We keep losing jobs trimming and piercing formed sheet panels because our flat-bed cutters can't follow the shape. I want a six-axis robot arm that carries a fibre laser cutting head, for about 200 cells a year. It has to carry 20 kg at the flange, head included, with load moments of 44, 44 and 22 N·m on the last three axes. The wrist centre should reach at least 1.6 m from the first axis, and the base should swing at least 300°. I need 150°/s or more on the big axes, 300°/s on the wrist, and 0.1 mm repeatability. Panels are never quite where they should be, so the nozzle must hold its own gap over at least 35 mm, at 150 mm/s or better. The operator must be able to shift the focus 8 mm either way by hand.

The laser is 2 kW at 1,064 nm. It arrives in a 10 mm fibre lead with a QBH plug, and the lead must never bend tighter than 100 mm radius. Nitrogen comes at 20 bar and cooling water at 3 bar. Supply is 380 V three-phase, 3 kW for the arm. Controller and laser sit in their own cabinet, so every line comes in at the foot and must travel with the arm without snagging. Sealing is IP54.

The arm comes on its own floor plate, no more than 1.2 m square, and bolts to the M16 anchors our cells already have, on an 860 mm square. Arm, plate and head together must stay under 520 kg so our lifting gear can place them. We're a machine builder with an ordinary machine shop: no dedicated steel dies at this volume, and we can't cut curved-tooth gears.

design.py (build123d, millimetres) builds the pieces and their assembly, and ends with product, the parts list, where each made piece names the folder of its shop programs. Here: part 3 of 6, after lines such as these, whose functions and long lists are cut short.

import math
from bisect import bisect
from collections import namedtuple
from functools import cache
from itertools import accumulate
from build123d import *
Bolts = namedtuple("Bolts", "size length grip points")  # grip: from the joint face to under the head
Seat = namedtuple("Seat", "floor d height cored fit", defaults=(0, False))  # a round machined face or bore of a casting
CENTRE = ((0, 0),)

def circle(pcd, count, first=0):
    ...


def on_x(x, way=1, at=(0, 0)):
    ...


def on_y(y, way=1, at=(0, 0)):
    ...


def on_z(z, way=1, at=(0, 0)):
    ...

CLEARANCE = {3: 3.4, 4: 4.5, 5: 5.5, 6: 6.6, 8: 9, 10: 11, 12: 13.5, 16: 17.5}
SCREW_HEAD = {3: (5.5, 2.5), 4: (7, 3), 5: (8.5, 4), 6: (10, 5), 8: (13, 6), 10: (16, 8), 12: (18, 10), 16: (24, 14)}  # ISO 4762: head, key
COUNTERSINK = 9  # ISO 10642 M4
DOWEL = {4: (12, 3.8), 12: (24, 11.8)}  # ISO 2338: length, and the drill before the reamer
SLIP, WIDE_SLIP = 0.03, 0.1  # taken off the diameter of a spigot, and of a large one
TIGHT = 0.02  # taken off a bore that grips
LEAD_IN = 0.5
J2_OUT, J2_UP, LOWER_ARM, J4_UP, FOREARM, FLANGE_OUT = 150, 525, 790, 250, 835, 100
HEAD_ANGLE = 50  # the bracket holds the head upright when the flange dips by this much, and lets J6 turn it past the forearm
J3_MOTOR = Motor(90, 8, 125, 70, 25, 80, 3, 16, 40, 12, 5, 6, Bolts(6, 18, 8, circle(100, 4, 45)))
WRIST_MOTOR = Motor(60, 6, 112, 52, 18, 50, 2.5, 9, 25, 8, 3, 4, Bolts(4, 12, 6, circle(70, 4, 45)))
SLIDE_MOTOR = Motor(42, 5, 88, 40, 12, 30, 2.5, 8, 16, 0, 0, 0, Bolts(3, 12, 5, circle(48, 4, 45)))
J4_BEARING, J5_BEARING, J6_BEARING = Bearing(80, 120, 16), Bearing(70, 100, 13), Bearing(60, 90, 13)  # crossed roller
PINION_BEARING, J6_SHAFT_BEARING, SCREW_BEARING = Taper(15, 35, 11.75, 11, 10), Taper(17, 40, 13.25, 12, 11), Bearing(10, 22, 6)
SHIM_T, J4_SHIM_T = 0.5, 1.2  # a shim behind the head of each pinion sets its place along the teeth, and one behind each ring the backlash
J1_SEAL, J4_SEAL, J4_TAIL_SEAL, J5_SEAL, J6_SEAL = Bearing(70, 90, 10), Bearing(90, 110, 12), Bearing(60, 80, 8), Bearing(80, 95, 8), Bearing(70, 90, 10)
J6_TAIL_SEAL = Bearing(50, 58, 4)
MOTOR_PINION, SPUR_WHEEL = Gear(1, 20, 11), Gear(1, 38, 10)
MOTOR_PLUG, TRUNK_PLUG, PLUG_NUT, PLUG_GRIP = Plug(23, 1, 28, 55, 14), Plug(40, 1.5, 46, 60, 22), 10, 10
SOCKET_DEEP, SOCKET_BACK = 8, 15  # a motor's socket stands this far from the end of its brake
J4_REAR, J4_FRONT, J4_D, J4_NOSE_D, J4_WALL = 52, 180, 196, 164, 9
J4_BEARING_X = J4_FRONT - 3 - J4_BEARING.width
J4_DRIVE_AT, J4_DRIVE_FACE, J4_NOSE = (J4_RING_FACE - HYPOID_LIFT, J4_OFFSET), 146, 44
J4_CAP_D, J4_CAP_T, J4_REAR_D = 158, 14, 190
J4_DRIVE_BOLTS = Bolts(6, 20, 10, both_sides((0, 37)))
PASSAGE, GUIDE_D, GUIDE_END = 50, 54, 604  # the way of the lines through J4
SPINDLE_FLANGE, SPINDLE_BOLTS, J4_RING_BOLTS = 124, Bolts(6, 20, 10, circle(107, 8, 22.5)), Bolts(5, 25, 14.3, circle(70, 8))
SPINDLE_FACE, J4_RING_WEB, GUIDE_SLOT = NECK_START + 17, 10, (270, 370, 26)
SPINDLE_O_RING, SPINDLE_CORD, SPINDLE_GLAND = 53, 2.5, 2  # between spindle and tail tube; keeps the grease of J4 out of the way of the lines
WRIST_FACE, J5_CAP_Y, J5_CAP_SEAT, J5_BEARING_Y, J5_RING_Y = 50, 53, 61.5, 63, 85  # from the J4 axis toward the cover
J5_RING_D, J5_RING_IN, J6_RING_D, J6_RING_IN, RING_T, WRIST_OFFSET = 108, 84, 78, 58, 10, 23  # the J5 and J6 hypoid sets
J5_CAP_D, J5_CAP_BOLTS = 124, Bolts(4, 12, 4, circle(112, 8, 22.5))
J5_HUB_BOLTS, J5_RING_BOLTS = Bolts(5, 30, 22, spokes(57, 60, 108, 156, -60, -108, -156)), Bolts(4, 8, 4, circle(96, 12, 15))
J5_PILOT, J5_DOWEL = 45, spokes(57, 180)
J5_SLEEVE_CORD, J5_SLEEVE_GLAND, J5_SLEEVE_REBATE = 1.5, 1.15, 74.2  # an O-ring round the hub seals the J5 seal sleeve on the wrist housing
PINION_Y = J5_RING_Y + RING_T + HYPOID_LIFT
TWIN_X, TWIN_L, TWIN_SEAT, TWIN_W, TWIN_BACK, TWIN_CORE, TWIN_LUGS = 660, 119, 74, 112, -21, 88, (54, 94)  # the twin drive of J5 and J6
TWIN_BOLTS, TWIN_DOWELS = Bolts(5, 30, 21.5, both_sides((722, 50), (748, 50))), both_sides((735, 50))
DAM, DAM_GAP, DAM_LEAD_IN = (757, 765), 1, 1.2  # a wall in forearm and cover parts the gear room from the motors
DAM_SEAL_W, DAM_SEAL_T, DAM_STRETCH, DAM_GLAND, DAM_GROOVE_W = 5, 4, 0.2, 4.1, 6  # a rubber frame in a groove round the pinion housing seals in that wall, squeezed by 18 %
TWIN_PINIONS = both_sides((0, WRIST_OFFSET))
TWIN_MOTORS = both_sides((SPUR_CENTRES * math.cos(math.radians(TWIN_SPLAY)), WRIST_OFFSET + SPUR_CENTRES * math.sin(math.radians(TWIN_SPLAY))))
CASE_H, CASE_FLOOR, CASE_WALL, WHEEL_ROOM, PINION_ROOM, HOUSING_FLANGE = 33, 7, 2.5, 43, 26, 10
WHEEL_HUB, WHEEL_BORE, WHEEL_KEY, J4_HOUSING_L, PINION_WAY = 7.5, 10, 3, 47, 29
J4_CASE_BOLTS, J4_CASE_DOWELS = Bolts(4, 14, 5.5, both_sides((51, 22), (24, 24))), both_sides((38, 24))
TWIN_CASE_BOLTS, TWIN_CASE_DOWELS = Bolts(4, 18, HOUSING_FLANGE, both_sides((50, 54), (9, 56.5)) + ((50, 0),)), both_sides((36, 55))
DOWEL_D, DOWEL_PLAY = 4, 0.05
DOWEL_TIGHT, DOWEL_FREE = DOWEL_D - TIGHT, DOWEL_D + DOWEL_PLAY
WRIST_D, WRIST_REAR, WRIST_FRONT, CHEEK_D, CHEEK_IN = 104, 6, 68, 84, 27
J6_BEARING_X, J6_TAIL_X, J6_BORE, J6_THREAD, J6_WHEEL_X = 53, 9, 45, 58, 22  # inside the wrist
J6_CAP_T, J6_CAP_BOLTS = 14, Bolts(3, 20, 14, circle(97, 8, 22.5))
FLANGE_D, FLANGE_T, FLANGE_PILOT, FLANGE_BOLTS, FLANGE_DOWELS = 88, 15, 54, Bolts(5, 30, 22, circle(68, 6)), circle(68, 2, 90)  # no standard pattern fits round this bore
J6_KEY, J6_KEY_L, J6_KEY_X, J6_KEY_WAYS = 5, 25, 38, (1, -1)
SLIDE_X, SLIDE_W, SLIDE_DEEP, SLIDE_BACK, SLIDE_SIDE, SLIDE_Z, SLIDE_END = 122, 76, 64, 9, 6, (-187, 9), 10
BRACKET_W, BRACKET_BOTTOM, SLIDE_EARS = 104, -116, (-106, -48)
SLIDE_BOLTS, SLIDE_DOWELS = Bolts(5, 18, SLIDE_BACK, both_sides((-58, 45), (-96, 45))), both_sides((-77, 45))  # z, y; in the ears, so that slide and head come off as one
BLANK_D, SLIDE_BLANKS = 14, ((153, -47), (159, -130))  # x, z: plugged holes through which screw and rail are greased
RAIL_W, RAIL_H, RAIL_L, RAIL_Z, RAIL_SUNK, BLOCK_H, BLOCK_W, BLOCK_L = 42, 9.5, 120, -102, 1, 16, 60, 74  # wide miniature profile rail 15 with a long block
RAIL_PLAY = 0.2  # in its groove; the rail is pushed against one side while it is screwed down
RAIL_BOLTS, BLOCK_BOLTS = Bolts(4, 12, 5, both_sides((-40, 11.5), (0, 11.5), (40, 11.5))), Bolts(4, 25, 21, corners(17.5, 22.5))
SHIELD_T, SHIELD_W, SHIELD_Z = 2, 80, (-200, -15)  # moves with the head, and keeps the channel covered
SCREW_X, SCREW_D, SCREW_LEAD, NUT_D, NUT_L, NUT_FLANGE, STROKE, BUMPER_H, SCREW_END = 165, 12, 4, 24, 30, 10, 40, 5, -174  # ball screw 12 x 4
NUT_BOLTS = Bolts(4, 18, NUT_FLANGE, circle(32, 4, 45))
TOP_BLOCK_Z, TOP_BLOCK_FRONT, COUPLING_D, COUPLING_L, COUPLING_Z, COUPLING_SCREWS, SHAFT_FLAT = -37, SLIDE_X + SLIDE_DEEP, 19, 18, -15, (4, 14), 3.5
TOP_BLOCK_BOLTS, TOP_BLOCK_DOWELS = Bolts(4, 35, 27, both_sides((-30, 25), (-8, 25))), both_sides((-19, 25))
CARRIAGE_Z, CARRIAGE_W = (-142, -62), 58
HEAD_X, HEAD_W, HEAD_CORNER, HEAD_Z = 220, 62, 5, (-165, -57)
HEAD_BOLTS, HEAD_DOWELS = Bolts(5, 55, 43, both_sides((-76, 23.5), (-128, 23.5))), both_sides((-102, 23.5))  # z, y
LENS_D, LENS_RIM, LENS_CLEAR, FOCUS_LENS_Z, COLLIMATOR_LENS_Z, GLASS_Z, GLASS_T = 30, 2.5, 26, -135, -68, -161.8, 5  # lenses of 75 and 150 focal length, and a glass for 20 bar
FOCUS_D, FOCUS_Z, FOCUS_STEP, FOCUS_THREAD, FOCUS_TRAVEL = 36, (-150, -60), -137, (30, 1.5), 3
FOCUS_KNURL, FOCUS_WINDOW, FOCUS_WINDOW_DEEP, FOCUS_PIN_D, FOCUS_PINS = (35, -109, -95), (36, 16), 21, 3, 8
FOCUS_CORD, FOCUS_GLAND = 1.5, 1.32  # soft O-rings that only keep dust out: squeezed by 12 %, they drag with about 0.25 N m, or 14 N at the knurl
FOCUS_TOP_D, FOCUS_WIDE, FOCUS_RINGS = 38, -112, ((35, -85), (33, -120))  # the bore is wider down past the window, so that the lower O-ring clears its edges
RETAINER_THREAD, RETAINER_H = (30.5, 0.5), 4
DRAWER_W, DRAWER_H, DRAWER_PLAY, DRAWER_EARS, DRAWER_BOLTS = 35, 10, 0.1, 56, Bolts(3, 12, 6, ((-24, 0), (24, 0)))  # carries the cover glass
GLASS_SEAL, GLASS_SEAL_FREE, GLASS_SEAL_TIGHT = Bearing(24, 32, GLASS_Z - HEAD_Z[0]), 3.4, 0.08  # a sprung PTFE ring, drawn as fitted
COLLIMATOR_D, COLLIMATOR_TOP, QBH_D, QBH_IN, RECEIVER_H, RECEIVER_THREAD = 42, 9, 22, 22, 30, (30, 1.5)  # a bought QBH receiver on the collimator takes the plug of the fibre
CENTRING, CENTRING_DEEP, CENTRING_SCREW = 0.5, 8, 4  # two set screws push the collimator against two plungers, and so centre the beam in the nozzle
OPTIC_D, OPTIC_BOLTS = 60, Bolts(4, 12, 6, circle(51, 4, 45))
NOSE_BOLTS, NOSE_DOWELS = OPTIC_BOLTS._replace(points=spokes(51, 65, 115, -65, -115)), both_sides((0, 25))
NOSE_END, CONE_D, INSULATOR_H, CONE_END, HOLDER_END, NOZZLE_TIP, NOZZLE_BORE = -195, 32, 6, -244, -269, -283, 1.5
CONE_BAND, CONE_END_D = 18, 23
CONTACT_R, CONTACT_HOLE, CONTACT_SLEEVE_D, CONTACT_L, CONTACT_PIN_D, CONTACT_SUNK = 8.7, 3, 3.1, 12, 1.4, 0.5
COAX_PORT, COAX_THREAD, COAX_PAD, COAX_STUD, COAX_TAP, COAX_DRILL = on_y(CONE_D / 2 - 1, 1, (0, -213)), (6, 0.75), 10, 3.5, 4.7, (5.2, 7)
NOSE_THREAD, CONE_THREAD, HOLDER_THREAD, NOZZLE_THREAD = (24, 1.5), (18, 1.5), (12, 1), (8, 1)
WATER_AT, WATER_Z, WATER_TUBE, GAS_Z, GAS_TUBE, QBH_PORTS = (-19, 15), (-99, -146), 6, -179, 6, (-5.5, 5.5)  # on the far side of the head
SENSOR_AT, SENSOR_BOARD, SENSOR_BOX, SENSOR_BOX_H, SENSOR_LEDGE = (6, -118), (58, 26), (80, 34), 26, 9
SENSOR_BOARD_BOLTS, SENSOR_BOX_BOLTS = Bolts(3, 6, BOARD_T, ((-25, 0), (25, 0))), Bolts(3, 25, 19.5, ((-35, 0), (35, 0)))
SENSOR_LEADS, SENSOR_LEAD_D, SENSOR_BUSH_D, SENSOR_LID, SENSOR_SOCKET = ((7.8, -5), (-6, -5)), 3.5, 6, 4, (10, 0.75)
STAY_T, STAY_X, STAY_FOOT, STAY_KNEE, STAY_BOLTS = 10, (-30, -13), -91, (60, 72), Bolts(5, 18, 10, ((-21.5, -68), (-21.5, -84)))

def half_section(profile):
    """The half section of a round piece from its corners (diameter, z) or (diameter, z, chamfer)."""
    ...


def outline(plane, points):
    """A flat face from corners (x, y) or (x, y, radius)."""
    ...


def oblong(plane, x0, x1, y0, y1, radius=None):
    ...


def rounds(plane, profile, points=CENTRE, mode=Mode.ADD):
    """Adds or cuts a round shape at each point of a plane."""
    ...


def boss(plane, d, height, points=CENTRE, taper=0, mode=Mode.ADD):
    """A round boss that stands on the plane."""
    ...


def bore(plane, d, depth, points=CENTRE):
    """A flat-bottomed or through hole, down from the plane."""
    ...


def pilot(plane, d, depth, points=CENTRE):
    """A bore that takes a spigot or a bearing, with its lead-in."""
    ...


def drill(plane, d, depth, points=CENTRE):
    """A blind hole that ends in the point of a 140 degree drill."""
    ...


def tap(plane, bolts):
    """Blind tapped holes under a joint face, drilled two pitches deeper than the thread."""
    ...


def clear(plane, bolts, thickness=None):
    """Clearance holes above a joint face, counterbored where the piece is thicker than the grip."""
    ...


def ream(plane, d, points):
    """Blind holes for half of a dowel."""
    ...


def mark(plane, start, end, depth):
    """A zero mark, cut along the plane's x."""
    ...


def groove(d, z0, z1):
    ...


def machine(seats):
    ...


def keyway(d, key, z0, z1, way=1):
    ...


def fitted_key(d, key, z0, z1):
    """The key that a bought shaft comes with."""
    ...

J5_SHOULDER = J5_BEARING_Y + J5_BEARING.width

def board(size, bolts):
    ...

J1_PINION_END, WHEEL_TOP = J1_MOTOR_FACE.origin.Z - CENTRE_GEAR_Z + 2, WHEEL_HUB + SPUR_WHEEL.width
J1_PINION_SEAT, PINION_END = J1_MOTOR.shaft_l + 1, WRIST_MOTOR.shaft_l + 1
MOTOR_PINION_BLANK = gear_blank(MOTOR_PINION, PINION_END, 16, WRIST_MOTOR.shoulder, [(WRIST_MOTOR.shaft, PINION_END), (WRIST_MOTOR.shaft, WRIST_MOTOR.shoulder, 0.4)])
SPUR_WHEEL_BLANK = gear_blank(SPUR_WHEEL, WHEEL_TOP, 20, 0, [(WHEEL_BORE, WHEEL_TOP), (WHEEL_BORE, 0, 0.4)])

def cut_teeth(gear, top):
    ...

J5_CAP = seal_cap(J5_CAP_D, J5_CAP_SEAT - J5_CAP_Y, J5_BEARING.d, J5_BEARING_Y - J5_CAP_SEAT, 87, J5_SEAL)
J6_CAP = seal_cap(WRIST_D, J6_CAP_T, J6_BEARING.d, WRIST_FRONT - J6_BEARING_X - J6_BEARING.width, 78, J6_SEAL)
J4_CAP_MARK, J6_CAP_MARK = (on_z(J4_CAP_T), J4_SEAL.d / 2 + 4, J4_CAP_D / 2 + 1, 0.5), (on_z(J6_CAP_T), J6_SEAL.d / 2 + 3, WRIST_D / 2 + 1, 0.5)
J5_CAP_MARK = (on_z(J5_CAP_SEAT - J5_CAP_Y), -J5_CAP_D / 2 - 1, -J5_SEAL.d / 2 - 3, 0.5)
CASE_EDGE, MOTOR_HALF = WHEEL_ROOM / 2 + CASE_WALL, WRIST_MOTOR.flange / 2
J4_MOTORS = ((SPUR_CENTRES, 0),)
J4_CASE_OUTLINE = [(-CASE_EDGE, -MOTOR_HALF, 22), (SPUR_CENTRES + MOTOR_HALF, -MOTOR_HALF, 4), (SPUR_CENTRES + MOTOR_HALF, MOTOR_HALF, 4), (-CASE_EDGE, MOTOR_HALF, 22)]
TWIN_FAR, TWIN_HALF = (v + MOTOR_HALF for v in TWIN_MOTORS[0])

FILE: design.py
TWIN_CASE_OUTLINE = [(-CASE_EDGE, -46, 8), (-3, -TWIN_HALF, 6), (TWIN_FAR, -TWIN_HALF, 6), (TWIN_FAR, TWIN_HALF, 6), (-3, TWIN_HALF, 6), (-CASE_EDGE, 46, 8)]
TWIN_FOOT = PINION_Y - TWIN_SEAT
TWIN_SOLE = Plane((TWIN_FOOT, 0, -TWIN_X), x_dir=(0, 0, 1), z_dir=(-1, 0, 0))


def make_motor_pinion():
    with BuildPart() as pinion:
        revolve(half_section(MOTOR_PINION_BLANK), Axis.Z)
        keyway(WRIST_MOTOR.shaft, WRIST_MOTOR.key, WRIST_MOTOR.shoulder, PINION_END)
        cut_teeth(MOTOR_PINION, PINION_END)
    return pinion.part


def make_spur_wheel():
    with BuildPart() as wheel:
        revolve(half_section(SPUR_WHEEL_BLANK), Axis.Z)
        keyway(WHEEL_BORE, WHEEL_KEY, 0, WHEEL_TOP)
        cut_teeth(SPUR_WHEEL, WHEEL_TOP)
    return wheel.part


def gear_case(shape, wheels, motors, bolts, dowels):
    with BuildPart() as case:
        extrude(outline(on_z(-CASE_H), shape), CASE_H)
        bore(on_z(0), WHEEL_ROOM, CASE_H - CASE_FLOOR, wheels)
        bore(on_z(0), PINION_ROOM, CASE_H, motors)
        pilot(on_z(-CASE_H, -1), WRIST_MOTOR.pilot, 3, motors)
        for at in motors:
            bore(on_z(-CASE_H, -1, at), WRIST_MOTOR.bolts.size, CASE_FLOOR, over_wheel(at, wheels, True))
            tap(on_z(-CASE_H, -1, at), WRIST_MOTOR.bolts._replace(points=over_wheel(at, wheels, False)))
        tap(on_z(0), bolts)
        ream(on_z(0), DOWEL_FREE, dowels)
    return case.part


def over_wheel(at, wheels, inside):
    """A motor's screws that come out in a wheel's room, or the others."""
    return [(x, y) for x, y in WRIST_MOTOR.bolts.points if any(math.dist((at[0] + x, at[1] - y), w) < WHEEL_ROOM / 2 for w in wheels) == inside]


def make_j4_gear_case():
    return gear_case(J4_CASE_OUTLINE, CENTRE, J4_MOTORS, J4_CASE_BOLTS, J4_CASE_DOWELS)


def make_wrist_gear_case():
    return gear_case(TWIN_CASE_OUTLINE, TWIN_PINIONS, TWIN_MOTORS, TWIN_CASE_BOLTS, TWIN_CASE_DOWELS)


def pinion_bores(length, points):
    bore(on_z(length), PINION_WAY, length, points)
    pilot(on_z(length), PINION_BEARING.d - TIGHT, PINION_BEARING.width, points)
    pilot(on_z(0, -1), PINION_BEARING.d - TIGHT, PINION_BEARING.width, points)


def make_j4_pinion_housing():
    with BuildPart() as housing:
        with BuildSketch() as flange:
            add(outline(on_z(0), J4_CASE_OUTLINE))
            SlotCenterToCenter(2 * J4_DRIVE_BOLTS.points[0][1], 14, rotation=90)
            fillet([v for v in flange.vertices() if abs(abs(v.X) - 7) < 0.01 and abs(v.Y) < MOTOR_HALF + 0.01], 6.5)
        extrude(amount=HOUSING_FLANGE)
        rounds(on_z(0), [(0, HOUSING_FLANGE), (J4_NOSE - SLIP, HOUSING_FLANGE), (J4_NOSE - SLIP, J4_HOUSING_L, LEAD_IN), (0, J4_HOUSING_L)])
        pinion_bores(J4_HOUSING_L, CENTRE)
        clear(on_z(0), J4_CASE_BOLTS, HOUSING_FLANGE)
        clear(on_z(0), J4_DRIVE_BOLTS)
        bore(on_z(HOUSING_FLANGE), DOWEL_TIGHT, HOUSING_FLANGE, J4_CASE_DOWELS)
    return housing.part


def twin_plan(width):
    """The body behind the flange, with or without the lugs for its screws."""
    lugs = [(TWIN_CORE / 2, TWIN_LUGS[0], 8.5), (width / 2, TWIN_LUGS[0], 3), (width / 2, TWIN_LUGS[1], 3), (TWIN_CORE / 2, TWIN_LUGS[1])] * (width > TWIN_CORE)
    side = [(TWIN_CORE / 2 + 9, 0), (TWIN_CORE / 2 + 9, HOUSING_FLANGE), (TWIN_CORE / 2, HOUSING_FLANGE, 8.5), *lugs, (TWIN_CORE / 2, TWIN_L, 3)]
    return outline(on_x(TWIN_FOOT), side + [(-y, *rest) for y, *rest in side[::-1]])


DAM_Z, DAM_GROOVE = sum(DAM) / 2 - TWIN_X, DAM_GLAND - DAM_GAP


def dam_floor(z, out=0):
    """The floor of the seal's groove round the housing, or an outline so far outside it."""
    half = TWIN_CORE / 2 - DAM_GROOVE + out
    return oblong(on_z(z), TWIN_BACK + DAM_GROOVE - out, TWIN_FOOT - DAM_GLAND + out, -half, half)


def make_dam_seal():
    """It is stretched onto the floor of its groove, and its square corners fill those of the notch."""
    with BuildPart() as seal:
        extrude(dam_floor(0, DAM_SEAL_W - DAM_STRETCH) - dam_floor(0, -DAM_STRETCH), DAM_SEAL_T)
    return seal.part


def make_wrist_pinion_housing():
    with BuildPart() as housing:
        extrude(twin_plan(TWIN_CORE), TWIN_FOOT - TWIN_BACK, dir=(-1, 0, 0))
        extrude(twin_plan(TWIN_W), TWIN_BOLTS.grip, dir=(-1, 0, 0))
        extrude(outline(on_z(0), TWIN_CASE_OUTLINE), TWIN_L, mode=Mode.INTERSECT)
        extrude(outline(on_z(0), TWIN_CASE_OUTLINE), HOUSING_FLANGE)
        extrude(dam_floor(DAM_Z, DAM_SEAL_W) - dam_floor(DAM_Z), DAM_GROOVE_W / 2, both=True, mode=Mode.SUBTRACT)
        pinion_bores(TWIN_L, TWIN_PINIONS)
        clear(on_z(0), TWIN_CASE_BOLTS)
        bore(on_z(HOUSING_FLANGE), DOWEL_TIGHT, HOUSING_FLANGE, TWIN_CASE_DOWELS)
        clear(TWIN_SOLE, TWIN_BOLTS)
        ream(TWIN_SOLE.reverse(), DOWEL_FREE, TWIN_DOWELS)
    return housing.part


def spacer_profile(bearing, span):
    """A sleeve between the cones of two taper roller bearings that stand span apart overall; it is faced to give them their preload."""
    length = span - 2 * bearing.cone
    return [(bearing.bore + 0.2, 0), (bearing.bore + 5, 0, 0.3), (bearing.bore + 5, length, 0.3), (bearing.bore + 0.2, length)]


J4_SPACER, TWIN_SPACER = spacer_profile(PINION_BEARING, J4_HOUSING_L), spacer_profile(PINION_BEARING, TWIN_L)


def turned(profile):
    with BuildPart() as piece:
        revolve(half_section(profile), Axis.Z)
    return piece.part


def make_j4_pinion_spacer():
    return turned(J4_SPACER)


def make_wrist_pinion_spacer():
    return turned(TWIN_SPACER)


# ---------------------------------------------------------------- pieces of J4, J5 and J6

J4_BEARING_END, J4_WEB_X, J4_TAIL_END = J4_BEARING_X + J4_BEARING.width, J4_BEARING_X - J4_RING_WEB, J4_REAR - J4_CAP_T - 2
J4_RING_BACK, J4_RING_BORE = J4_BEARING_X - J4_SHIM_T, J4_TAIL_SEAL.bore
J4_RING_SEAT = J4_RING_BACK + 0.5  # the spindle centres the shim, and stays clear of the ring
SPINDLE_BACK, TAIL_FLANGE_X = SPINDLE_FACE - SPINDLE_BOLTS.grip, J4_RING_SEAT - J4_RING_BOLTS.grip
J4_TAIL_NOSE = J4_WEB_X + 3
SPINDLE_LIP, SPINDLE_STEP = J4_TAIL_NOSE + 0.5, J4_TAIL_NOSE + SPINDLE_GLAND
J4_SPINDLE = [(PASSAGE, SPINDLE_LIP, 0.3), (SPINDLE_O_RING, SPINDLE_LIP, 0.3), (SPINDLE_O_RING, SPINDLE_STEP), (J4_RING_BORE - SLIP, SPINDLE_STEP, 0.5), (J4_RING_BORE - SLIP, J4_RING_SEAT),
              (J4_BEARING.bore, J4_RING_SEAT, 0.3), (J4_BEARING.bore, J4_BEARING_END),
              (J4_SEAL.bore, J4_BEARING_END, 1), (J4_SEAL.bore, SPINDLE_BACK), (SPINDLE_FLANGE - WIDE_SLIP, SPINDLE_BACK), (SPINDLE_FLANGE - WIDE_SLIP, SPINDLE_FACE, 0.8), (PASSAGE, SPINDLE_FACE, 0.5)]
J4_TAIL = [(PASSAGE, J4_TAIL_END, 1.5), (J4_TAIL_SEAL.bore, J4_TAIL_END, 1.5), (J4_TAIL_SEAL.bore, TAIL_FLANGE_X), (80, TAIL_FLANGE_X), (80, J4_WEB_X), (J4_RING_BORE - SLIP, J4_WEB_X),
           (J4_RING_BORE - SLIP, J4_TAIL_NOSE, 0.5), (PASSAGE, J4_TAIL_NOSE, 0.5)]


def make_j4_spindle():
    # joins the forearm to the J4 bearing and ring gear
    with BuildPart() as spindle:
        revolve(half_section(J4_SPINDLE), Axis.Z)
        clear(on_z(SPINDLE_FACE, -1), SPINDLE_BOLTS)
        tap(on_z(J4_RING_SEAT, -1), J4_RING_BOLTS)
    return spindle.part

def make_j4_tail_tube():
    with BuildPart() as tube:
        revolve(half_section(J4_TAIL), Axis.Z)
        bore(on_z(J4_WEB_X), CLEARANCE[J4_RING_BOLTS.size], J4_WEB_X - TAIL_FLANGE_X, J4_RING_BOLTS.points)
    return tube.part


def guide_slot(over=0):
    start, end, width = GUIDE_SLOT
    return oblong(on_x(-GUIDE_D), -width / 2 - over, width / 2 + over, start - over, end + over, width / 2 - 2)


def make_guide_tube():
    """Keeps the tool's lines off the motors; the motor cables leave by the slot."""
    with BuildPart() as tube:
        revolve(half_section([(PASSAGE, SPINDLE_FACE + 0.5), (GUIDE_D, SPINDLE_FACE + 0.5), (GUIDE_D, GUIDE_END), (PASSAGE, GUIDE_END)]), Axis.Z)
        extrude(guide_slot(), GUIDE_D, mode=Mode.SUBTRACT)
    return tube.part


HUB_END, HUB_FLANGE_Y, HUB_SEAT_Y, J6_SHAFT_AT = WRIST_FACE + 0.2, J5_RING_Y - J5_RING_BOLTS.grip, J5_RING_Y - SHIM_T, (47, 81)
J6_SHAFT_END, J6_CUPS = J6_SHAFT_AT[1], (J6_SHAFT_AT[0] + J6_SHAFT_BEARING.width, J6_SHAFT_AT[1] - J6_SHAFT_BEARING.width)
HUB_BORE, HUB_WAY, J6_SPACER = J6_SHAFT_BEARING.d - TIGHT, J6_SHAFT_BEARING.d - 6, spacer_profile(J6_SHAFT_BEARING, J6_SHAFT_AT[1] - J6_SHAFT_AT[0])
J5_HUB = [(HUB_BORE, J6_SHAFT_AT[0], 0.4), (J5_PILOT - SLIP, J6_SHAFT_AT[0], 0.4), (J5_PILOT - SLIP, HUB_END), (J5_BEARING.bore, HUB_END, 0.5), (J5_BEARING.bore, J5_SHOULDER), (78, J5_SHOULDER),
          (78, HUB_FLANGE_Y), (J5_RING_D, HUB_FLANGE_Y), (J5_RING_D, HUB_SEAT_Y), (J5_RING_IN - SLIP, HUB_SEAT_Y), (J5_RING_IN - SLIP, J5_RING_Y + 2, 0.4), (80, J5_RING_Y + 2), (80, J5_RING_Y),
          (HUB_BORE, J5_RING_Y, 0.4), (HUB_BORE, J6_CUPS[1]), (HUB_WAY, J6_CUPS[1]), (HUB_WAY, J6_CUPS[0]), (HUB_BORE, J6_CUPS[0])]
J5_SLEEVE_BORE = J5_BEARING.bore + 2 * SLIP
J5_SLEEVE = [(J5_SLEEVE_BORE, WRIST_FACE + J5_SLEEVE_GLAND, 0.3), (J5_SLEEVE_REBATE, WRIST_FACE + J5_SLEEVE_GLAND), (J5_SLEEVE_REBATE, WRIST_FACE, 0.2), (J5_SEAL.bore, WRIST_FACE, 0.5), (J5_SEAL.bore, J5_BEARING_Y, 1),
             (J5_SLEEVE_BORE, J5_BEARING_Y, 0.5)]


def make_j5_hub():
    # carries the wrist, the J5 ring gear and the J6 shaft
    with BuildPart() as hub:
        revolve(half_section(J5_HUB), Axis.Z)
        clear(on_z(WRIST_FACE), J5_HUB_BOLTS, J5_RING_Y - WRIST_FACE)
        ream(on_z(HUB_END, -1), DOWEL_FREE, J5_DOWEL)
        with Locations(on_z(HUB_FLANGE_Y, -1)), Locations(*J5_RING_BOLTS.points):
            CounterSinkHole(CLEARANCE[4] / 2, COUNTERSINK / 2, J5_RING_BOLTS.grip, 90)
    return hub.part


J5_SHIM_BORE = J5_RING_IN + 0.4


def make_j5_ring_shim():
    # sets the backlash of J5
    with BuildPart() as shim:
        boss(on_z(0), J5_RING_D, SHIM_T)
        bore(on_z(SHIM_T), J5_SHIM_BORE, SHIM_T)
        bore(on_z(SHIM_T), CLEARANCE[J5_RING_BOLTS.size], SHIM_T, J5_RING_BOLTS.points)
    return shim.part


def make_j6_shaft_spacer():
    return turned(J6_SPACER)


def make_j5_seal_sleeve():
    with BuildPart() as sleeve:
        revolve(half_section(J5_SLEEVE), Axis.Z)
    return sleeve.part


def make_j5_cap():
    with BuildPart() as cap:
        revolve(half_section(J5_CAP), Axis.Z)
        clear(on_z(0), J5_CAP_BOLTS, J5_CAP_SEAT - J5_CAP_Y)
        mark(*J5_CAP_MARK)
    return cap.part


def make_j6_cap():
    with BuildPart() as cap:
        revolve(half_section(J6_CAP), Axis.Z)
        clear(on_z(0), J6_CAP_BOLTS)
        mark(*J6_CAP_MARK)
    return cap.part


J6_BEARING_END, J6_NUT_X, J6_THREAD_PITCH = J6_BEARING_X + J6_BEARING.width, 15.5, 1
J6_RELIEF = (J6_THREAD - 2, J6_WHEEL_X - 1.5, J6_WHEEL_X + 0.5)
TOOL_FLANGE = [(J6_BORE, WRIST_REAR, 0.8), (J6_TAIL_SEAL.bore, WRIST_REAR, 1), (J6_TAIL_SEAL.bore, J6_NUT_X - 0.5), (J6_THREAD, J6_NUT_X - 0.5, 0.7), (J6_THREAD, J6_RELIEF[2]), (J6_BEARING.bore, J6_RELIEF[2], 0.4),
               (J6_BEARING.bore, J6_BEARING_END), (J6_SEAL.bore, J6_BEARING_END, 1), (J6_SEAL.bore, FLANGE_OUT - FLANGE_T), (FLANGE_D, FLANGE_OUT - FLANGE_T, 0.5), (FLANGE_D, FLANGE_OUT, 0.8),
               (FLANGE_PILOT, FLANGE_OUT, 0.5), (FLANGE_PILOT, FLANGE_OUT - 4), (J6_BORE, FLANGE_OUT - 4, 0.8)]
J6_NUT = [(J6_THREAD, J6_NUT_X), (66, J6_NUT_X, 0.4), (66, J6_WHEEL_X, 0.4), (J6_THREAD, J6_WHEEL_X)]
J6_NUT_NOTCHES = (6, 3, circle(68, 4))  # for a pin socket: diameter, depth, places
J6_KEY_FLOORS = [on_x(way * (J6_BEARING.bore / 2 - 3), way, (0, J6_KEY_X)) for way in J6_KEY_WAYS]
FLANGE_MARK = (Plane((FLANGE_D / 2, 0, 0), x_dir=(0, 0, 1), z_dir=(1, 0, 0)), FLANGE_OUT - FLANGE_T - 1, FLANGE_OUT - 6, 0.5)


def make_tool_flange():
    with BuildPart() as flange:
        revolve(half_section(TOOL_FLANGE), Axis.Z)
        groove(*J6_RELIEF)
        with BuildSketch(*J6_KEY_FLOORS):
            SlotOverall(J6_KEY_L, J6_KEY, rotation=90)
        extrude(amount=J6_KEY, mode=Mode.SUBTRACT)
        tap(on_z(FLANGE_OUT), FLANGE_BOLTS)
        ream(on_z(FLANGE_OUT), DOWEL_TIGHT, FLANGE_DOWELS)
        mark(*FLANGE_MARK)
    return flange.part


def make_j6_locknut():
    with BuildPart() as nut:
        revolve(half_section(J6_NUT), Axis.Z)
        bore(on_z(J6_NUT_X, -1), *J6_NUT_NOTCHES)
    return nut.part


# ---------------------------------------------------------------- bracket and height slide

DIP = math.radians(HEAD_ANGLE)
J6_WAY, J6_UP = Vector(math.cos(DIP), 0, -math.sin(DIP)), Vector(math.sin(DIP), 0, math.cos(DIP))
BRACKET_FACE = Plane(J6_WAY * FLANGE_OUT, x_dir=(0, 1, 0), z_dir=J6_WAY)
RAIL_X, HEAD_BACK = SLIDE_X + SLIDE_BACK, HEAD_X - HEAD_W / 2
RAIL_SEAT, CARRIAGE_X, SHIELD_X = RAIL_X - RAIL_SUNK, RAIL_X - RAIL_SUNK + BLOCK_H, HEAD_BACK - SHIELD_T
SLIDE_INSIDE, SCREW_AT = SLIDE_W / 2 - SLIDE_SIDE, (SCREW_X, 0)
SCREW_BEARINGS_AT = (TOP_BLOCK_Z, TOP_BLOCK_Z + 10)


def upright(x, way=1, z=0):
    """A plane across x whose points are (z, y)."""
    return Plane((x, 0, z), x_dir=(0, 0, 1), z_dir=(way, 0, 0))


BRACKET_DEEP = (Vector(SLIDE_X, 0, BRACKET_BOTTOM) - BRACKET_FACE.origin).dot(J6_WAY)


def make_head_bracket():
    heel, crest = (BRACKET_FACE.origin + J6_UP * side * FLANGE_D / 2 for side in (-1, 1))
    toe = heel + J6_WAY * (BRACKET_BOTTOM - heel.Z) / J6_WAY.Z
    with BuildPart() as bracket:
        extrude(outline(on_y(BRACKET_W / 2, -1), [(heel.X, heel.Z), (toe.X, toe.Z, 3), (SLIDE_X, BRACKET_BOTTOM), (SLIDE_X, crest.Z), (crest.X, crest.Z)]), BRACKET_W)
        boss(BRACKET_FACE, J6_BORE, BRACKET_DEEP, mode=Mode.SUBTRACT)
        clear(BRACKET_FACE, FLANGE_BOLTS, BRACKET_DEEP)
        ream(BRACKET_FACE.reverse(), DOWEL_FREE, FLANGE_DOWELS)
        tap(upright(SLIDE_X), SLIDE_BOLTS)
        ream(upright(SLIDE_X), DOWEL_TIGHT, SLIDE_DOWELS)
    return bracket.part


def slide_channel():
    return oblong(on_x(RAIL_X), -SLIDE_INSIDE, SLIDE_INSIDE, SLIDE_Z[0] + SLIDE_END, SLIDE_Z[1] + 12, 8.5)


def rail_groove():
    """Its side sets the rail parallel to the screw."""
    return oblong(on_x(RAIL_SEAT), -(RAIL_W + RAIL_PLAY) / 2, (RAIL_W + RAIL_PLAY) / 2, RAIL_Z - RAIL_L / 2 - 7, RAIL_Z + RAIL_L / 2 + 7, 6.5)


def slide_plan(width):
    """The outline of the body, with or without its ears."""
    half, (low, high), (start, end) = SLIDE_W / 2, SLIDE_Z, SLIDE_EARS
    side = [(half, low, 3), *[(half, start, 8.5), (width / 2, start, 3), (width / 2, end, 3), (half, end, 8.5)] * (width > SLIDE_W), (half, high, 3)]
    return outline(on_x(SLIDE_X), side + [(-y, z, r) for y, z, r in side[::-1]])


SLIDE_BLANK_FACES = [on_y(-SLIDE_W / 2, -1, at) for at in SLIDE_BLANKS]


def make_slide_body():
    with BuildPart() as slide:
        extrude(slide_plan(SLIDE_W), SLIDE_DEEP)
        extrude(slide_plan(BRACKET_W), SLIDE_BACK)
        extrude(slide_channel(), SLIDE_DEEP, mode=Mode.SUBTRACT)
        extrude(rail_groove(), RAIL_SUNK, mode=Mode.SUBTRACT)
        clear(upright(SLIDE_X), SLIDE_BOLTS)
        bore(upright(RAIL_X), DOWEL_FREE, SLIDE_BACK, SLIDE_DOWELS)
        bore(upright(RAIL_X), TOP_BLOCK_BOLTS.size, SLIDE_BACK, TOP_BLOCK_BOLTS.points)
        bore(upright(RAIL_X), DOWEL_TIGHT, SLIDE_BACK, TOP_BLOCK_DOWELS)
        bore(upright(RAIL_X, 1, RAIL_Z), RAIL_BOLTS.size, SLIDE_BACK, RAIL_BOLTS.points)
        for face in SLIDE_BLANK_FACES:
            bore(face, BLANK_D, SLIDE_SIDE)
    return slide.part


def make_spatter_shield():
    with BuildPart() as shield:
        extrude(oblong(on_z(0), *SHIELD_Z, -SHIELD_W / 2, SHIELD_W / 2, 4), SHIELD_T)
        bore(on_z(SHIELD_T), CLEARANCE[HEAD_BOLTS.size], SHIELD_T, HEAD_BOLTS.points)
        bore(on_z(SHIELD_T), CLEARANCE[DOWEL_D], SHIELD_T, HEAD_DOWELS)
    return shield.part


COUPLING_ROOM_Z, COUPLING_WINDOW = SCREW_BEARINGS_AT[1] + SCREW_BEARING.width, on_x(TOP_BLOCK_FRONT, 1, (0, COUPLING_Z + COUPLING_L / 2))
BLOCK_SEATS = {
    "way for the screw": Seat(on_z(TOP_BLOCK_Z, 1, SCREW_AT), SCREW_BEARING.d - 3, SLIDE_Z[1] - TOP_BLOCK_Z),
    "room for the coupling": Seat(on_z(COUPLING_ROOM_Z, 1, SCREW_AT), COUPLING_D + 6, SLIDE_Z[1] - COUPLING_ROOM_Z, 18),
    "motor pilot": Seat(on_z(SLIDE_Z[1] - 3, 1, SCREW_AT), SLIDE_MOTOR.pilot, 3, 24, True),
    "upper bearing seat": Seat(on_z(SCREW_BEARINGS_AT[1], 1, SCREW_AT), SCREW_BEARING.d - TIGHT, SCREW_BEARING.width, 18, True),
    "lower bearing seat": Seat(on_z(TOP_BLOCK_Z + SCREW_BEARING.width, -1, SCREW_AT), SCREW_BEARING.d - TIGHT, SCREW_BEARING.width, 18, True),
}


def make_screw_bearing_block():
    with BuildPart() as block:
        extrude(oblong(on_z(TOP_BLOCK_Z), RAIL_X, TOP_BLOCK_FRONT, 0.5 - SLIDE_INSIDE, SLIDE_INSIDE - 0.5, 3), SLIDE_Z[1] - TOP_BLOCK_Z)
        machine(BLOCK_SEATS)
        tap(on_z(SLIDE_Z[1], 1, SCREW_AT), SLIDE_MOTOR.bolts)
        clear(upright(RAIL_X), TOP_BLOCK_BOLTS, TOP_BLOCK_FRONT - RAIL_X)
        ream(upright(RAIL_X, -1), DOWEL_FREE, TOP_BLOCK_DOWELS)
        bore(COUPLING_WINDOW, BLANK_D, TOP_BLOCK_FRONT - SCREW_X)  # reaches the coupling's screws
    return block.part


def make_carriage():
    low, high = CARRIAGE_Z
    under = on_z(low, -1, SCREW_AT)
    with BuildPart() as carriage:
        extrude(oblong(on_x(CARRIAGE_X), -CARRIAGE_W / 2, CARRIAGE_W / 2, low, high, 3), SHIELD_X - CARRIAGE_X)
        bore(under, SCREW_D + 2, high - low)
        pilot(under, NUT_D, NUT_L + 1)
        tap(under, NUT_BOLTS)
        clear(upright(CARRIAGE_X, 1, RAIL_Z), BLOCK_BOLTS, SHIELD_X - CARRIAGE_X)
        tap(upright(SHIELD_X), HEAD_BOLTS)
        ream(upright(SHIELD_X), DOWEL_TIGHT, HEAD_DOWELS)
    return carriage.part


# ---------------------------------------------------------------- cutting head: z along the beam

LENS_BORE, O_RING_GAP = LENS_D + 0.1, 1.5
SENSOR_FACE = Plane((SENSOR_AT[0], HEAD_W / 2, SENSOR_AT[1]), x_dir=(0, 0, 1), z_dir=(0, 1, 0))
FITTING_THREAD, PORT_THREAD, GAS_PAD = Bolts(6, 5, 0, CENTRE), 8, 16
WATER_PORTS = [on_y(HEAD_W / 2, 1, (WATER_AT[0], z)) for z in WATER_Z]
WATER_WAYS = [(on_z(HEAD_Z[0], -1, WATER_AT), WATER_Z[0] - HEAD_Z[0] + 3), *((port, HEAD_W / 2 - WATER_AT[1] + 1) for port in WATER_PORTS)]
GAS_PORT, COLLIMATOR_END = on_y(COLLIMATOR_D / 2 - 1.5, 1, (0, GAS_Z)), COLLIMATOR_TOP - RECEIVER_H
RETAINER_Z, NOSE_FLANGE, CONE_TOP = COLLIMATOR_LENS_Z + LENS_RIM + O_RING_GAP, HEAD_Z[0] - OPTIC_BOLTS.grip, NOSE_END - INSULATOR_H
APERTURE, FOCUS_FLOOR, DRAWER_TOP, CENTRING_Z = LENS_CLEAR - 1, FOCUS_STEP - FOCUS_TRAVEL, HEAD_Z[0] + DRAWER_H, HEAD_Z[1] - CENTRING_DEEP / 2
CENTRING_FACES = [on_x(HEAD_W / 2, 1, (0, CENTRING_Z)), on_y(-HEAD_W / 2, -1, (0, CENTRING_Z)), on_x(-HEAD_W / 2, -1, (0, CENTRING_Z)), on_y(HEAD_W / 2, 1, (0, CENTRING_Z))]  # screws, then plungers
CENTRING_WALL, DRAWER_FACE = (HEAD_W - COLLIMATOR_D) / 2, on_x(HEAD_W / 2, 1, (0, HEAD_Z[0] + DRAWER_H / 2))
LENS_SPACER = [(LENS_CLEAR + 0.4, FOCUS_LENS_Z + LENS_RIM), (LENS_D, FOCUS_LENS_Z + LENS_RIM, 0.3), (LENS_D, COLLIMATOR_LENS_Z, 0.3), (LENS_CLEAR + 0.4, COLLIMATOR_LENS_Z)]
FOCUS_CELL = [(APERTURE, FOCUS_Z[0]), (FOCUS_THREAD[0], FOCUS_Z[0], 1), (FOCUS_THREAD[0], FOCUS_STEP), (FOCUS_D - 2 * SLIP, FOCUS_STEP, 0.5), (FOCUS_D - 2 * SLIP, FOCUS_KNURL[2]),
              (FOCUS_TOP_D - 2 * SLIP, FOCUS_KNURL[2], 0.5), (FOCUS_TOP_D - 2 * SLIP, FOCUS_Z[1], 0.5), (LENS_BORE, FOCUS_Z[1]), (LENS_BORE, FOCUS_LENS_Z), (APERTURE, FOCUS_LENS_Z)]
FOCUS_RELIEF, RETAINER_TAP = (FOCUS_THREAD[0] - 2.2, FOCUS_STEP - 2.5, FOCUS_STEP), RETAINER_H + O_RING_GAP
FOCUS_GROOVES = [(d - 2 * FOCUS_GLAND, z - 1, z + 1) for d, (_, z) in zip((FOCUS_TOP_D, FOCUS_D), FOCUS_RINGS)]
FOCUS_PIN_FACES = [Plane((x, y, sum(FOCUS_KNURL[1:]) / 2), z_dir=(x, y, 0)) for x, y in circle(FOCUS_KNURL[0], FOCUS_PINS)]  # the lens spacer shuts these holes from inside
COLLIMATOR_BORE, COLLIMATOR_FOOT, RECEIVER_STUD, RECEIVER_TAP = RECEIVER_THREAD[0] - RECEIVER_THREAD[1], HEAD_Z[1] - CENTRING_DEEP + 0.5, 8, 11
COLLIMATOR = [(FOCUS_TOP_D + 0.5, COLLIMATOR_FOOT), (COLLIMATOR_D, COLLIMATOR_FOOT, 0.4), (COLLIMATOR_D, HEAD_Z[1]), (OPTIC_D, HEAD_Z[1]), (OPTIC_D, HEAD_Z[1] + OPTIC_BOLTS.grip, 0.5), (COLLIMATOR_D, HEAD_Z[1] + OPTIC_BOLTS.grip),
              (COLLIMATOR_D, COLLIMATOR_END, 0.5), (COLLIMATOR_BORE, COLLIMATOR_END), (COLLIMATOR_BORE, HEAD_Z[1]), (FOCUS_TOP_D + 0.5, HEAD_Z[1])]
NOSE = [(NOSE_THREAD[0] - NOSE_THREAD[1], NOSE_END), (CONE_D + 4, NOSE_END), (COLLIMATOR_D, NOSE_END + 8), (COLLIMATOR_D, NOSE_FLANGE), (OPTIC_D, NOSE_FLANGE, 0.5), (OPTIC_D, HEAD_Z[0], 1),
        (NOSE_THREAD[0] - NOSE_THREAD[1], HEAD_Z[0], 0.6)]  # both rims are chamfered, for the seal that slides over them
NOSE_TAP, CONE_TAP, CONE_STUD, NOZZLE_STUD = 12, 9, 11, 7
CONE_RELIEF, NOZZLE_RELIEF = (CONE_THREAD[0] - 2.2, CONE_TOP, CONE_TOP + 3), (NOZZLE_THREAD[0] - 1.5, HOLDER_END, HOLDER_END + 2)
SENSOR_CONE = [(HOLDER_THREAD[0] - HOLDER_THREAD[1], CONE_END), (CONE_END_D, CONE_END), (CONE_D, CONE_TOP - CONE_BAND), (CONE_D, CONE_TOP), (CONE_THREAD[0], CONE_TOP), (CONE_THREAD[0], CONE_TOP + CONE_STUD, 1),
               (12, CONE_TOP + CONE_STUD), (12, CONE_TOP - 28), (HOLDER_THREAD[0] - HOLDER_THREAD[1], CONE_TOP - 28.2)]
CONTACT_FACE, CONTACT_DEEP = on_z(CONE_END, -1, (0, CONTACT_R)), COAX_PORT.origin.Z - CONE_END
STAY_FACE = on_y(HEAD_W / 2)
STAY_TAPS = STAY_BOLTS._replace(points=[(x, -z) for x, z in STAY_BOLTS.points])
NOZZLE = [(NOZZLE_BORE, NOZZLE_TIP), (5, NOZZLE_TIP), (11, HOLDER_END - 3), (11, HOLDER_END), (NOZZLE_THREAD[0], HOLDER_END), (NOZZLE_THREAD[0], HOLDER_END + NOZZLE_STUD, 0.7), (4, HOLDER_END + NOZZLE_STUD),
          (4, NOZZLE_TIP + 6), (NOZZLE_BORE, NOZZLE_TIP + 5.55)]


def drawer_plan(play, front, fillet_r):
    """The tongue that carries the glass, and the ears in front of the head."""
    half, ears, face = DRAWER_W / 2 - play, DRAWER_EARS / 2, HEAD_W / 2
    side = [(-half, half, half - 0.5), (face, half, fillet_r), (face, ears), (face + front, ears, 3)]
    return outline(on_z(HEAD_Z[0]), side + [(x, -y, *r) for x, y, *r in side[::-1]])


def drawer_channel():
    return drawer_plan(0, 16, 3.8)


def focus_window():
    (width, height), middle = FOCUS_WINDOW, sum(FOCUS_KNURL[1:]) / 2
    return oblong(on_x(HEAD_W / 2), -width / 2, width / 2, middle - height / 2, middle + height / 2, 4.5)


def make_head_body():
    low, high = HEAD_Z
    with BuildPart() as head:
        extrude(oblong(on_z(low), -HEAD_W / 2, HEAD_W / 2, -HEAD_W / 2, HEAD_W / 2, HEAD_CORNER), high - low)
        bore(on_z(high), FOCUS_THREAD[0], high - low)
        bore(on_z(high), COLLIMATOR_D + CENTRING, CENTRING_DEEP)
        pilot(on_z(high - CENTRING_DEEP), FOCUS_TOP_D, high - CENTRING_DEEP - FOCUS_WIDE)
        pilot(on_z(FOCUS_WIDE), FOCUS_D, FOCUS_WIDE - FOCUS_FLOOR)
        extrude(focus_window(), -FOCUS_WINDOW_DEEP, mode=Mode.SUBTRACT)
        extrude(drawer_channel(), DRAWER_H, mode=Mode.SUBTRACT)
        tap(DRAWER_FACE, DRAWER_BOLTS)
        tap(on_z(high), OPTIC_BOLTS)
        tap(on_z(low, -1), NOSE_BOLTS)
        ream(on_z(low, -1), DOWEL_TIGHT, NOSE_DOWELS)
        clear(upright(-HEAD_W / 2 - SHIELD_T), HEAD_BOLTS, HEAD_W + SHIELD_T)
        ream(upright(-HEAD_W / 2, -1), DOWEL_FREE, HEAD_DOWELS)
        tap(SENSOR_FACE, SENSOR_BOX_BOLTS)
        tap(STAY_FACE, STAY_TAPS)
        for face in CENTRING_FACES:
            bore(face, CENTRING_SCREW, CENTRING_WALL + 1)
        for port, depth in WATER_WAYS:
            drill(port, FITTING_THREAD.size - 1, depth)
            bore(port, FITTING_THREAD.size, PORT_THREAD)
    return head.part


def make_focus_cell():
    with BuildPart() as cell:
        revolve(half_section(FOCUS_CELL), Axis.Z)
        bore(on_z(FOCUS_Z[1]), RETAINER_THREAD[0], RETAINER_TAP)
        for cut in (FOCUS_RELIEF, FOCUS_KNURL, *FOCUS_GROOVES):
            groove(*cut)
        for face in FOCUS_PIN_FACES:
            bore(face, FOCUS_PIN_D, 4)
    return cell.part


def make_glass_drawer():
    """The seal is pressed in under the glass and keeps it in the drawer; it slides onto the nose 0.2 proud. The gas presses the glass up against the lip."""
    with BuildPart() as drawer:
        extrude(drawer_plan(DRAWER_PLAY, DRAWER_BOLTS.grip, 3.3), DRAWER_H)
        bore(on_z(HEAD_Z[0] + DRAWER_PLAY), 2 * HEAD_W, 1)
        bore(on_z(DRAWER_TOP), APERTURE, DRAWER_H)
        bore(on_z(HEAD_Z[0], -1), LENS_BORE, GLASS_Z + GLASS_T - HEAD_Z[0])
        pilot(on_z(HEAD_Z[0] + DRAWER_PLAY, -1), GLASS_SEAL.d - GLASS_SEAL_TIGHT, GLASS_SEAL.width)
        clear(DRAWER_FACE, DRAWER_BOLTS)
    return drawer.part


def make_lens_spacer():
    with BuildPart() as spacer:
        revolve(half_section(LENS_SPACER), Axis.Z)
    return spacer.part


def make_collimator():
    with BuildPart() as collimator:
        revolve(half_section(COLLIMATOR), Axis.Z)
        clear(on_z(HEAD_Z[1]), OPTIC_BOLTS)
        bore(on_z(COLLIMATOR_END), RECEIVER_THREAD[0], RECEIVER_TAP)
    return collimator.part


def make_nose():
    with BuildPart() as nose:
        revolve(half_section(NOSE), Axis.Z)
        bore(on_z(NOSE_END, -1), NOSE_THREAD[0], NOSE_TAP)
        clear(on_z(HEAD_Z[0], -1), NOSE_BOLTS)
        bore(on_z(HEAD_Z[0]), DOWEL_FREE, NOSE_BOLTS.grip, NOSE_DOWELS)
        boss(GAS_PORT, GAS_PAD, 4, mode=Mode.SUBTRACT)
        bore(GAS_PORT, FITTING_THREAD.size, 12)
    return nose.part


def make_sensor_cone():
    """The gap sensor drives it as a guard, so that only the nozzle sees the work."""
    with BuildPart() as cone:
        revolve(half_section(SENSOR_CONE), Axis.Z)
        groove(*CONE_RELIEF)
        bore(on_z(CONE_END, -1), HOLDER_THREAD[0], CONE_TAP)
        boss(COAX_PORT, COAX_PAD, 2, mode=Mode.SUBTRACT)
        bore(COAX_PORT, *COAX_DRILL)
        bore(COAX_PORT, COAX_THREAD[0], COAX_TAP)
        drill(CONTACT_FACE, CONTACT_HOLE, CONTACT_DEEP)
    return cone.part


def make_nozzle():
    with BuildPart() as nozzle:
        revolve(half_section(NOZZLE), Axis.Z)
        groove(*NOZZLE_RELIEF)
    return nozzle.part


def sensor_rooms():
    """The pocket for the board, and the one for its leads: outline and depth."""
    x, y = SENSOR_BOARD[0] / 2 + 1.5, SENSOR_BOARD[1] / 2 + 1.5
    return (oblong(on_z(0), -x, x, -y, y, 3.5), SENSOR_LEDGE), (oblong(on_z(0), -17, 17, 2 - y, y - 2, 3.5), SENSOR_BOX_H - SENSOR_LID)


def make_sensor_box():
    (length, width), ledge = SENSOR_BOX, on_z(SENSOR_LEDGE, -1)
    with BuildPart() as box:
        extrude(oblong(on_z(0), -length / 2, length / 2, -width / 2, width / 2, 4), SENSOR_BOX_H)
        for room, depth in sensor_rooms():
            extrude(room, depth, mode=Mode.SUBTRACT)
        bore(on_z(SENSOR_BOX_H), SENSOR_SOCKET[0], SENSOR_LID, SENSOR_LEADS[:1])
        bore(on_z(SENSOR_BOX_H), SENSOR_BUSH_D, SENSOR_LID, SENSOR_LEADS[1:])
        tap(ledge, SENSOR_BOARD_BOLTS)
        clear(on_z(0), SENSOR_BOX_BOLTS, SENSOR_BOX_H)
    return box.part


def make_sensor_board():
    return board(SENSOR_BOARD, SENSOR_BOARD_BOLTS)


# ---------------------------------------------------------------- bought parts


def hexagon(z, flats):
    return outline(on_z(z), circle(flats / math.cos(math.pi / 6), 6))


@cache
def make_cap_screw(size, length):
    head, key = SCREW_HEAD[size]
    with BuildPart() as screw:
        rounds(on_z(0), [(0, -length), (size, -length, 0.12 * size), (size, 0), (head, 0), (head, size, 0.08 * size), (0, size)])
        extrude(hexagon(size, key), -0.55 * size, mode=Mode.SUBTRACT)
    return screw.part


@cache
def make_countersunk_screw():
    with BuildPart() as screw:
        rounds(on_z(0), [(0, -J5_RING_BOLTS.length), (4, -J5_RING_BOLTS.length, 0.4), (4, -2.48), (8.96, 0), (0, 0)])
        extrude(hexagon(0, 2.5), -1.8, mode=Mode.SUBTRACT)
    return screw.part


@cache
def make_set_screw(size, length):
    with BuildPart() as screw:
        rounds(on_z(0), [(0, -length), (size, -length, 0.12 * size), (size, 0), (0, 0)])
        extrude(hexagon(0, size / 2), -0.4 * length, mode=Mode.SUBTRACT)
    return screw.part


@cache
def make_ring(bore_d, d, height):
    """A washer, sleeve, standoff or flat glass."""
    with BuildPart() as ring:
        rounds(on_z(0), [(bore_d, 0), (d, 0), (d, height), (bore_d, height)])
    return ring.part


@cache
def make_thin_nut(size, flats, height):
    with BuildPart() as nut:
        extrude(hexagon(0, flats), height)
        bore(on_z(height), size, height)
    return nut.part


@cache
def make_dowel(d):
    length = DOWEL[d][0]
    with BuildPart() as dowel:
        rounds(on_z(0), [(0, 0), (d, 0, d / 10), (d, length, d / 10), (0, length)])
    return dowel.part


@cache
def make_o_ring(bore_d, cord=2):
    with BuildPart() as ring:
        Torus((bore_d + cord) / 2, cord / 2)
    return ring.part


def o_ring_groove(plane, bore_d):
    rounds(plane, [(bore_d, 0), (bore_d + 5.4, 0), (bore_d + 5.4, -O_RING_GAP), (bore_d, -O_RING_GAP)], mode=Mode.SUBTRACT)


@cache
def make_outer_ring(bearing):
    mid, half, roll = (bearing.bore + bearing.d) / 2, bearing.width / 2, min(bearing.width, (bearing.d - bearing.bore) / 2) / 4
    with BuildPart() as ring:  # the V is the track
        rounds(on_z(0), [(mid + 1, 0), (bearing.d, 0, 0.4), (bearing.d, bearing.width, 0.4), (mid + 1, bearing.width), (mid + 1, half + roll), (mid + 1 + 2 * roll, half), (mid + 1, half - roll)])
    return ring.part


@cache
def make_inner_ring(bearing):
    mid, half, roll = (bearing.bore + bearing.d) / 2, bearing.width / 2, min(bearing.width, (bearing.d - bearing.bore) / 2) / 4
    with BuildPart() as ring:
        rounds(on_z(0), [(bearing.bore, 0, 0.4), (mid - 1, 0), (mid - 1, half - roll), (mid + 0.8, half - roll), (mid + 0.8 + 2 * roll, half), (mid + 0.8, half + roll), (mid - 1, half + roll),
                         (mid - 1, bearing.width), (bearing.bore, bearing.width, 0.4)])
    return ring.part


def taper_track(bearing, z, play=0):
    """A point of a taper roller bearing's track; z runs from the back of the cone."""
    return bearing.d - 3.5 - play - 2 * (z - bearing.width + bearing.cup) * math.tan(math.radians(13)), z


@cache
def make_cup(bearing):
    front = bearing.width - bearing.cup
    with BuildPart() as cup:
        rounds(on_z(0), [taper_track(bearing, front), (bearing.d, front, 0.3), (bearing.d, bearing.width, 0.6), taper_track(bearing, bearing.width)])
    return cup.part


@cache
def make_cone(bearing):
    big, small = bearing.width - bearing.cup + 0.5, bearing.cone - 1
    with BuildPart() as cone:
        rounds(on_z(0), [(bearing.bore, 0, 0.4), (bearing.bore + 9, 0), (bearing.bore + 9, big), taper_track(bearing, big, 0.08), taper_track(bearing, small, 0.08), (bearing.bore + 6, small),
                         (bearing.bore + 6, bearing.cone), (bearing.bore, bearing.cone, 0.3)])
    return cone.part


@cache
def make_shaft_seal(seal):
    """The air side lies on z = 0."""
    shape = [(0.93, 0), (1, 0.1), (1, 0.9), (0.93, 1), (0.74, 1), (0.72, 0.28), (0.32, 0.28), (0.28, 0.42), (0.4, 0.62), (0.36, 0.95), (0.23, 0.95), (0, 0.72), (0.2, 0.28), (0.22, 0)]
    with BuildPart() as ring:
        rounds(on_z(0), [(seal.bore + a * (seal.d - seal.bore), b * seal.width) for a, b in shape])
    return ring.part


def shaft_flat(z0, z1):
    extrude(oblong(on_z(z0), SHAFT_FLAT, 8, -5, 5), z1 - z0, mode=Mode.SUBTRACT)


def motor_stations(motor):
    """Along a servo motor, from its flange backward: the ends of the stack, and the joint to the brake."""
    return -motor.plate - 0.1 * motor.length, -0.66 * motor.length, -0.72 * motor.length


def motor_shell(motor, z0, z1):
    extrude(outline(on_z(z0), circle((motor.flange - 2) / math.cos(math.pi / 8), 8, 22.5)), z1 - z0)

@cache
def make_motor_stator(motor):
    front, back, joint = motor_stations(motor)
    half = motor.flange / 2
    with BuildPart() as stator:
        extrude(oblong(on_z(-motor.plate), -half, half, -half, half, 0.06 * motor.flange), motor.plate)
        motor_shell(motor, joint, -motor.plate)
        boss(on_z(0), motor.pilot - SLIP, motor.pilot_h)
        bore(on_z(motor.pilot_h), motor.shaft + 6.2, motor.pilot_h - joint)
        bore(on_z(front + 1), 0.56 * motor.flange + 1.2, front - back + 2)
        clear(on_z(0, -1), motor.bolts)
        if motor.flange >= WRIST_MOTOR.flange:
            o_ring_groove(on_z(0), motor.pilot + 2)
    return stator.part


@cache
def make_motor_rotor(motor):
    front, back, joint = motor_stations(motor)
    journal, magnets, lining, code, tail = motor.shaft + 6, 0.56 * motor.flange, 0.7 * motor.flange, 0.7 * motor.cap_d, -motor.length
    with BuildPart() as rotor:  # code disc, brake disc, magnets, shaft
        rounds(on_z(0), [(0, tail - 6), (code, tail - 6), (code, tail - 4), (journal, tail - 4), (journal, joint - 9), (lining, joint - 9), (lining, joint - 3), (journal, joint - 3), (journal, back), (magnets, back),
                         (magnets, front), (journal, front), (journal, motor.shoulder), (motor.shaft, motor.shoulder), (motor.shaft, motor.shaft_l, 0.4), (0, motor.shaft_l)])
        if motor.key:
            fitted_key(motor.shaft, motor.key, motor.shoulder + 2, motor.shaft_l - 2)
            bore(on_z(motor.shaft_l), motor.end_screw, 2.6 * motor.end_screw)
        else:
            shaft_flat(6, motor.shaft_l)
    return rotor.part


def motor_socket(motor):
    """The mouth of the one socket that takes power, brake and encoder."""
    if motor is WRIST_MOTOR:
        return on_z(-motor.length - motor.cap_h - 4, -1)
    return on_x(motor.flange / 2 + socket_d(motor) / 2 + 2, 1, (0, SOCKET_BACK - motor.length))


def socket_d(motor):
    return MOTOR_PLUG.thread if motor.flange >= J3_MOTOR.flange else 14


def socket_key(mouth, d, play=0):
    return oblong(mouth, 0.35 * d - 1.5 - play, 0.35 * d + 0.5, -1 - play, 1 + play)


def keyed_socket(mouth, d, height):
    boss(mouth.offset(-height), d, height)
    bore(mouth, 0.7 * d, SOCKET_DEEP)
    extrude(socket_key(mouth, d), -SOCKET_DEEP)


@cache
def make_plug(plug):
    """z = 0 is the mouth of its socket."""
    d, nose, tail = plug.thread, 0.7 * plug.thread - 0.2, plug.cable + 8
    with BuildPart() as shell:
        rounds(on_z(0), [(0, 0.5 - SOCKET_DEEP), (nose, 0.5 - SOCKET_DEEP, 0.5), (nose, 0), (d, 0), (d, -PLUG_NUT), (plug.nut_d, -PLUG_NUT, 0.5), (plug.nut_d, 12, 1), (plug.nut_d - 3, 12),
                         (plug.nut_d - 3, plug.length - 14), (tail, plug.length - 10), (tail, plug.length, 1), (0, plug.length)])
        extrude(socket_key(on_z(0), d, 0.1), -SOCKET_DEEP, mode=Mode.SUBTRACT)
        bore(on_z(plug.length), plug.cable, PLUG_GRIP)
    return shell.part


@cache
def make_motor_brake(motor):
    joint = motor_stations(motor)[2]
    with BuildPart() as brake:
        motor_shell(motor, -motor.length, joint)
        bore(on_z(joint), motor.shaft + 6.2, motor.length + joint)
        bore(on_z(joint - 2.8), 0.7 * motor.flange + 2, 6.4)
        if motor is not WRIST_MOTOR:
            keyed_socket(motor_socket(motor), socket_d(motor), socket_d(motor) / 2 + 4)
    return brake.part


@cache
def make_motor_encoder(motor):
    top = -motor.length - motor.cap_h
    with BuildPart() as encoder:
        boss(on_z(-motor.length, -1), motor.cap_d, motor.cap_h, taper=3)
        fillet(encoder.edges().sort_by(Axis.Z)[0], 0.2 * motor.cap_h)
        bore(on_z(-motor.length), 0.7 * motor.cap_d + 4, 8)
        if motor is WRIST_MOTOR:
            boss(on_z(top, -1), socket_d(motor), 4)
    return encoder.part


def main_bearings(reducer, d):
    """The tracks of a reducer's two angular bearings, as steps of a profile that runs up along the diameter d."""
    return [p for z in (8 - reducer.pilot_h, reducer.nose - 6) for p in ((d, z - 4), (d + 8, z), (d, z + 4))]


@cache
def make_reducer_case(reducer):
    """z = 0 is the face that seats; the output is toward +z."""
    inside, body_d = reducer.carrier_d + 0.2, reducer.body_d - WIDE_SLIP
    nose = [(body_d, reducer.flange_h), (body_d, reducer.nose, 1)] * (reducer.nose > reducer.flange_h)
    with BuildPart() as case:
        rounds(on_z(0), [(inside, -reducer.pilot_h), (body_d, -reducer.pilot_h, 1), (body_d, 0), (reducer.flange_d, 0), (reducer.flange_d, reducer.flange_h, 1), *nose, (inside, reducer.nose),
                         *main_bearings(reducer, inside)[::-1]])
        clear(on_z(0), reducer.case_bolts, reducer.flange_h if reducer.case_bolts.grip < reducer.flange_h else None)
        o_ring_groove(on_z(0, -1), reducer.body_d + 2)
    return case.part
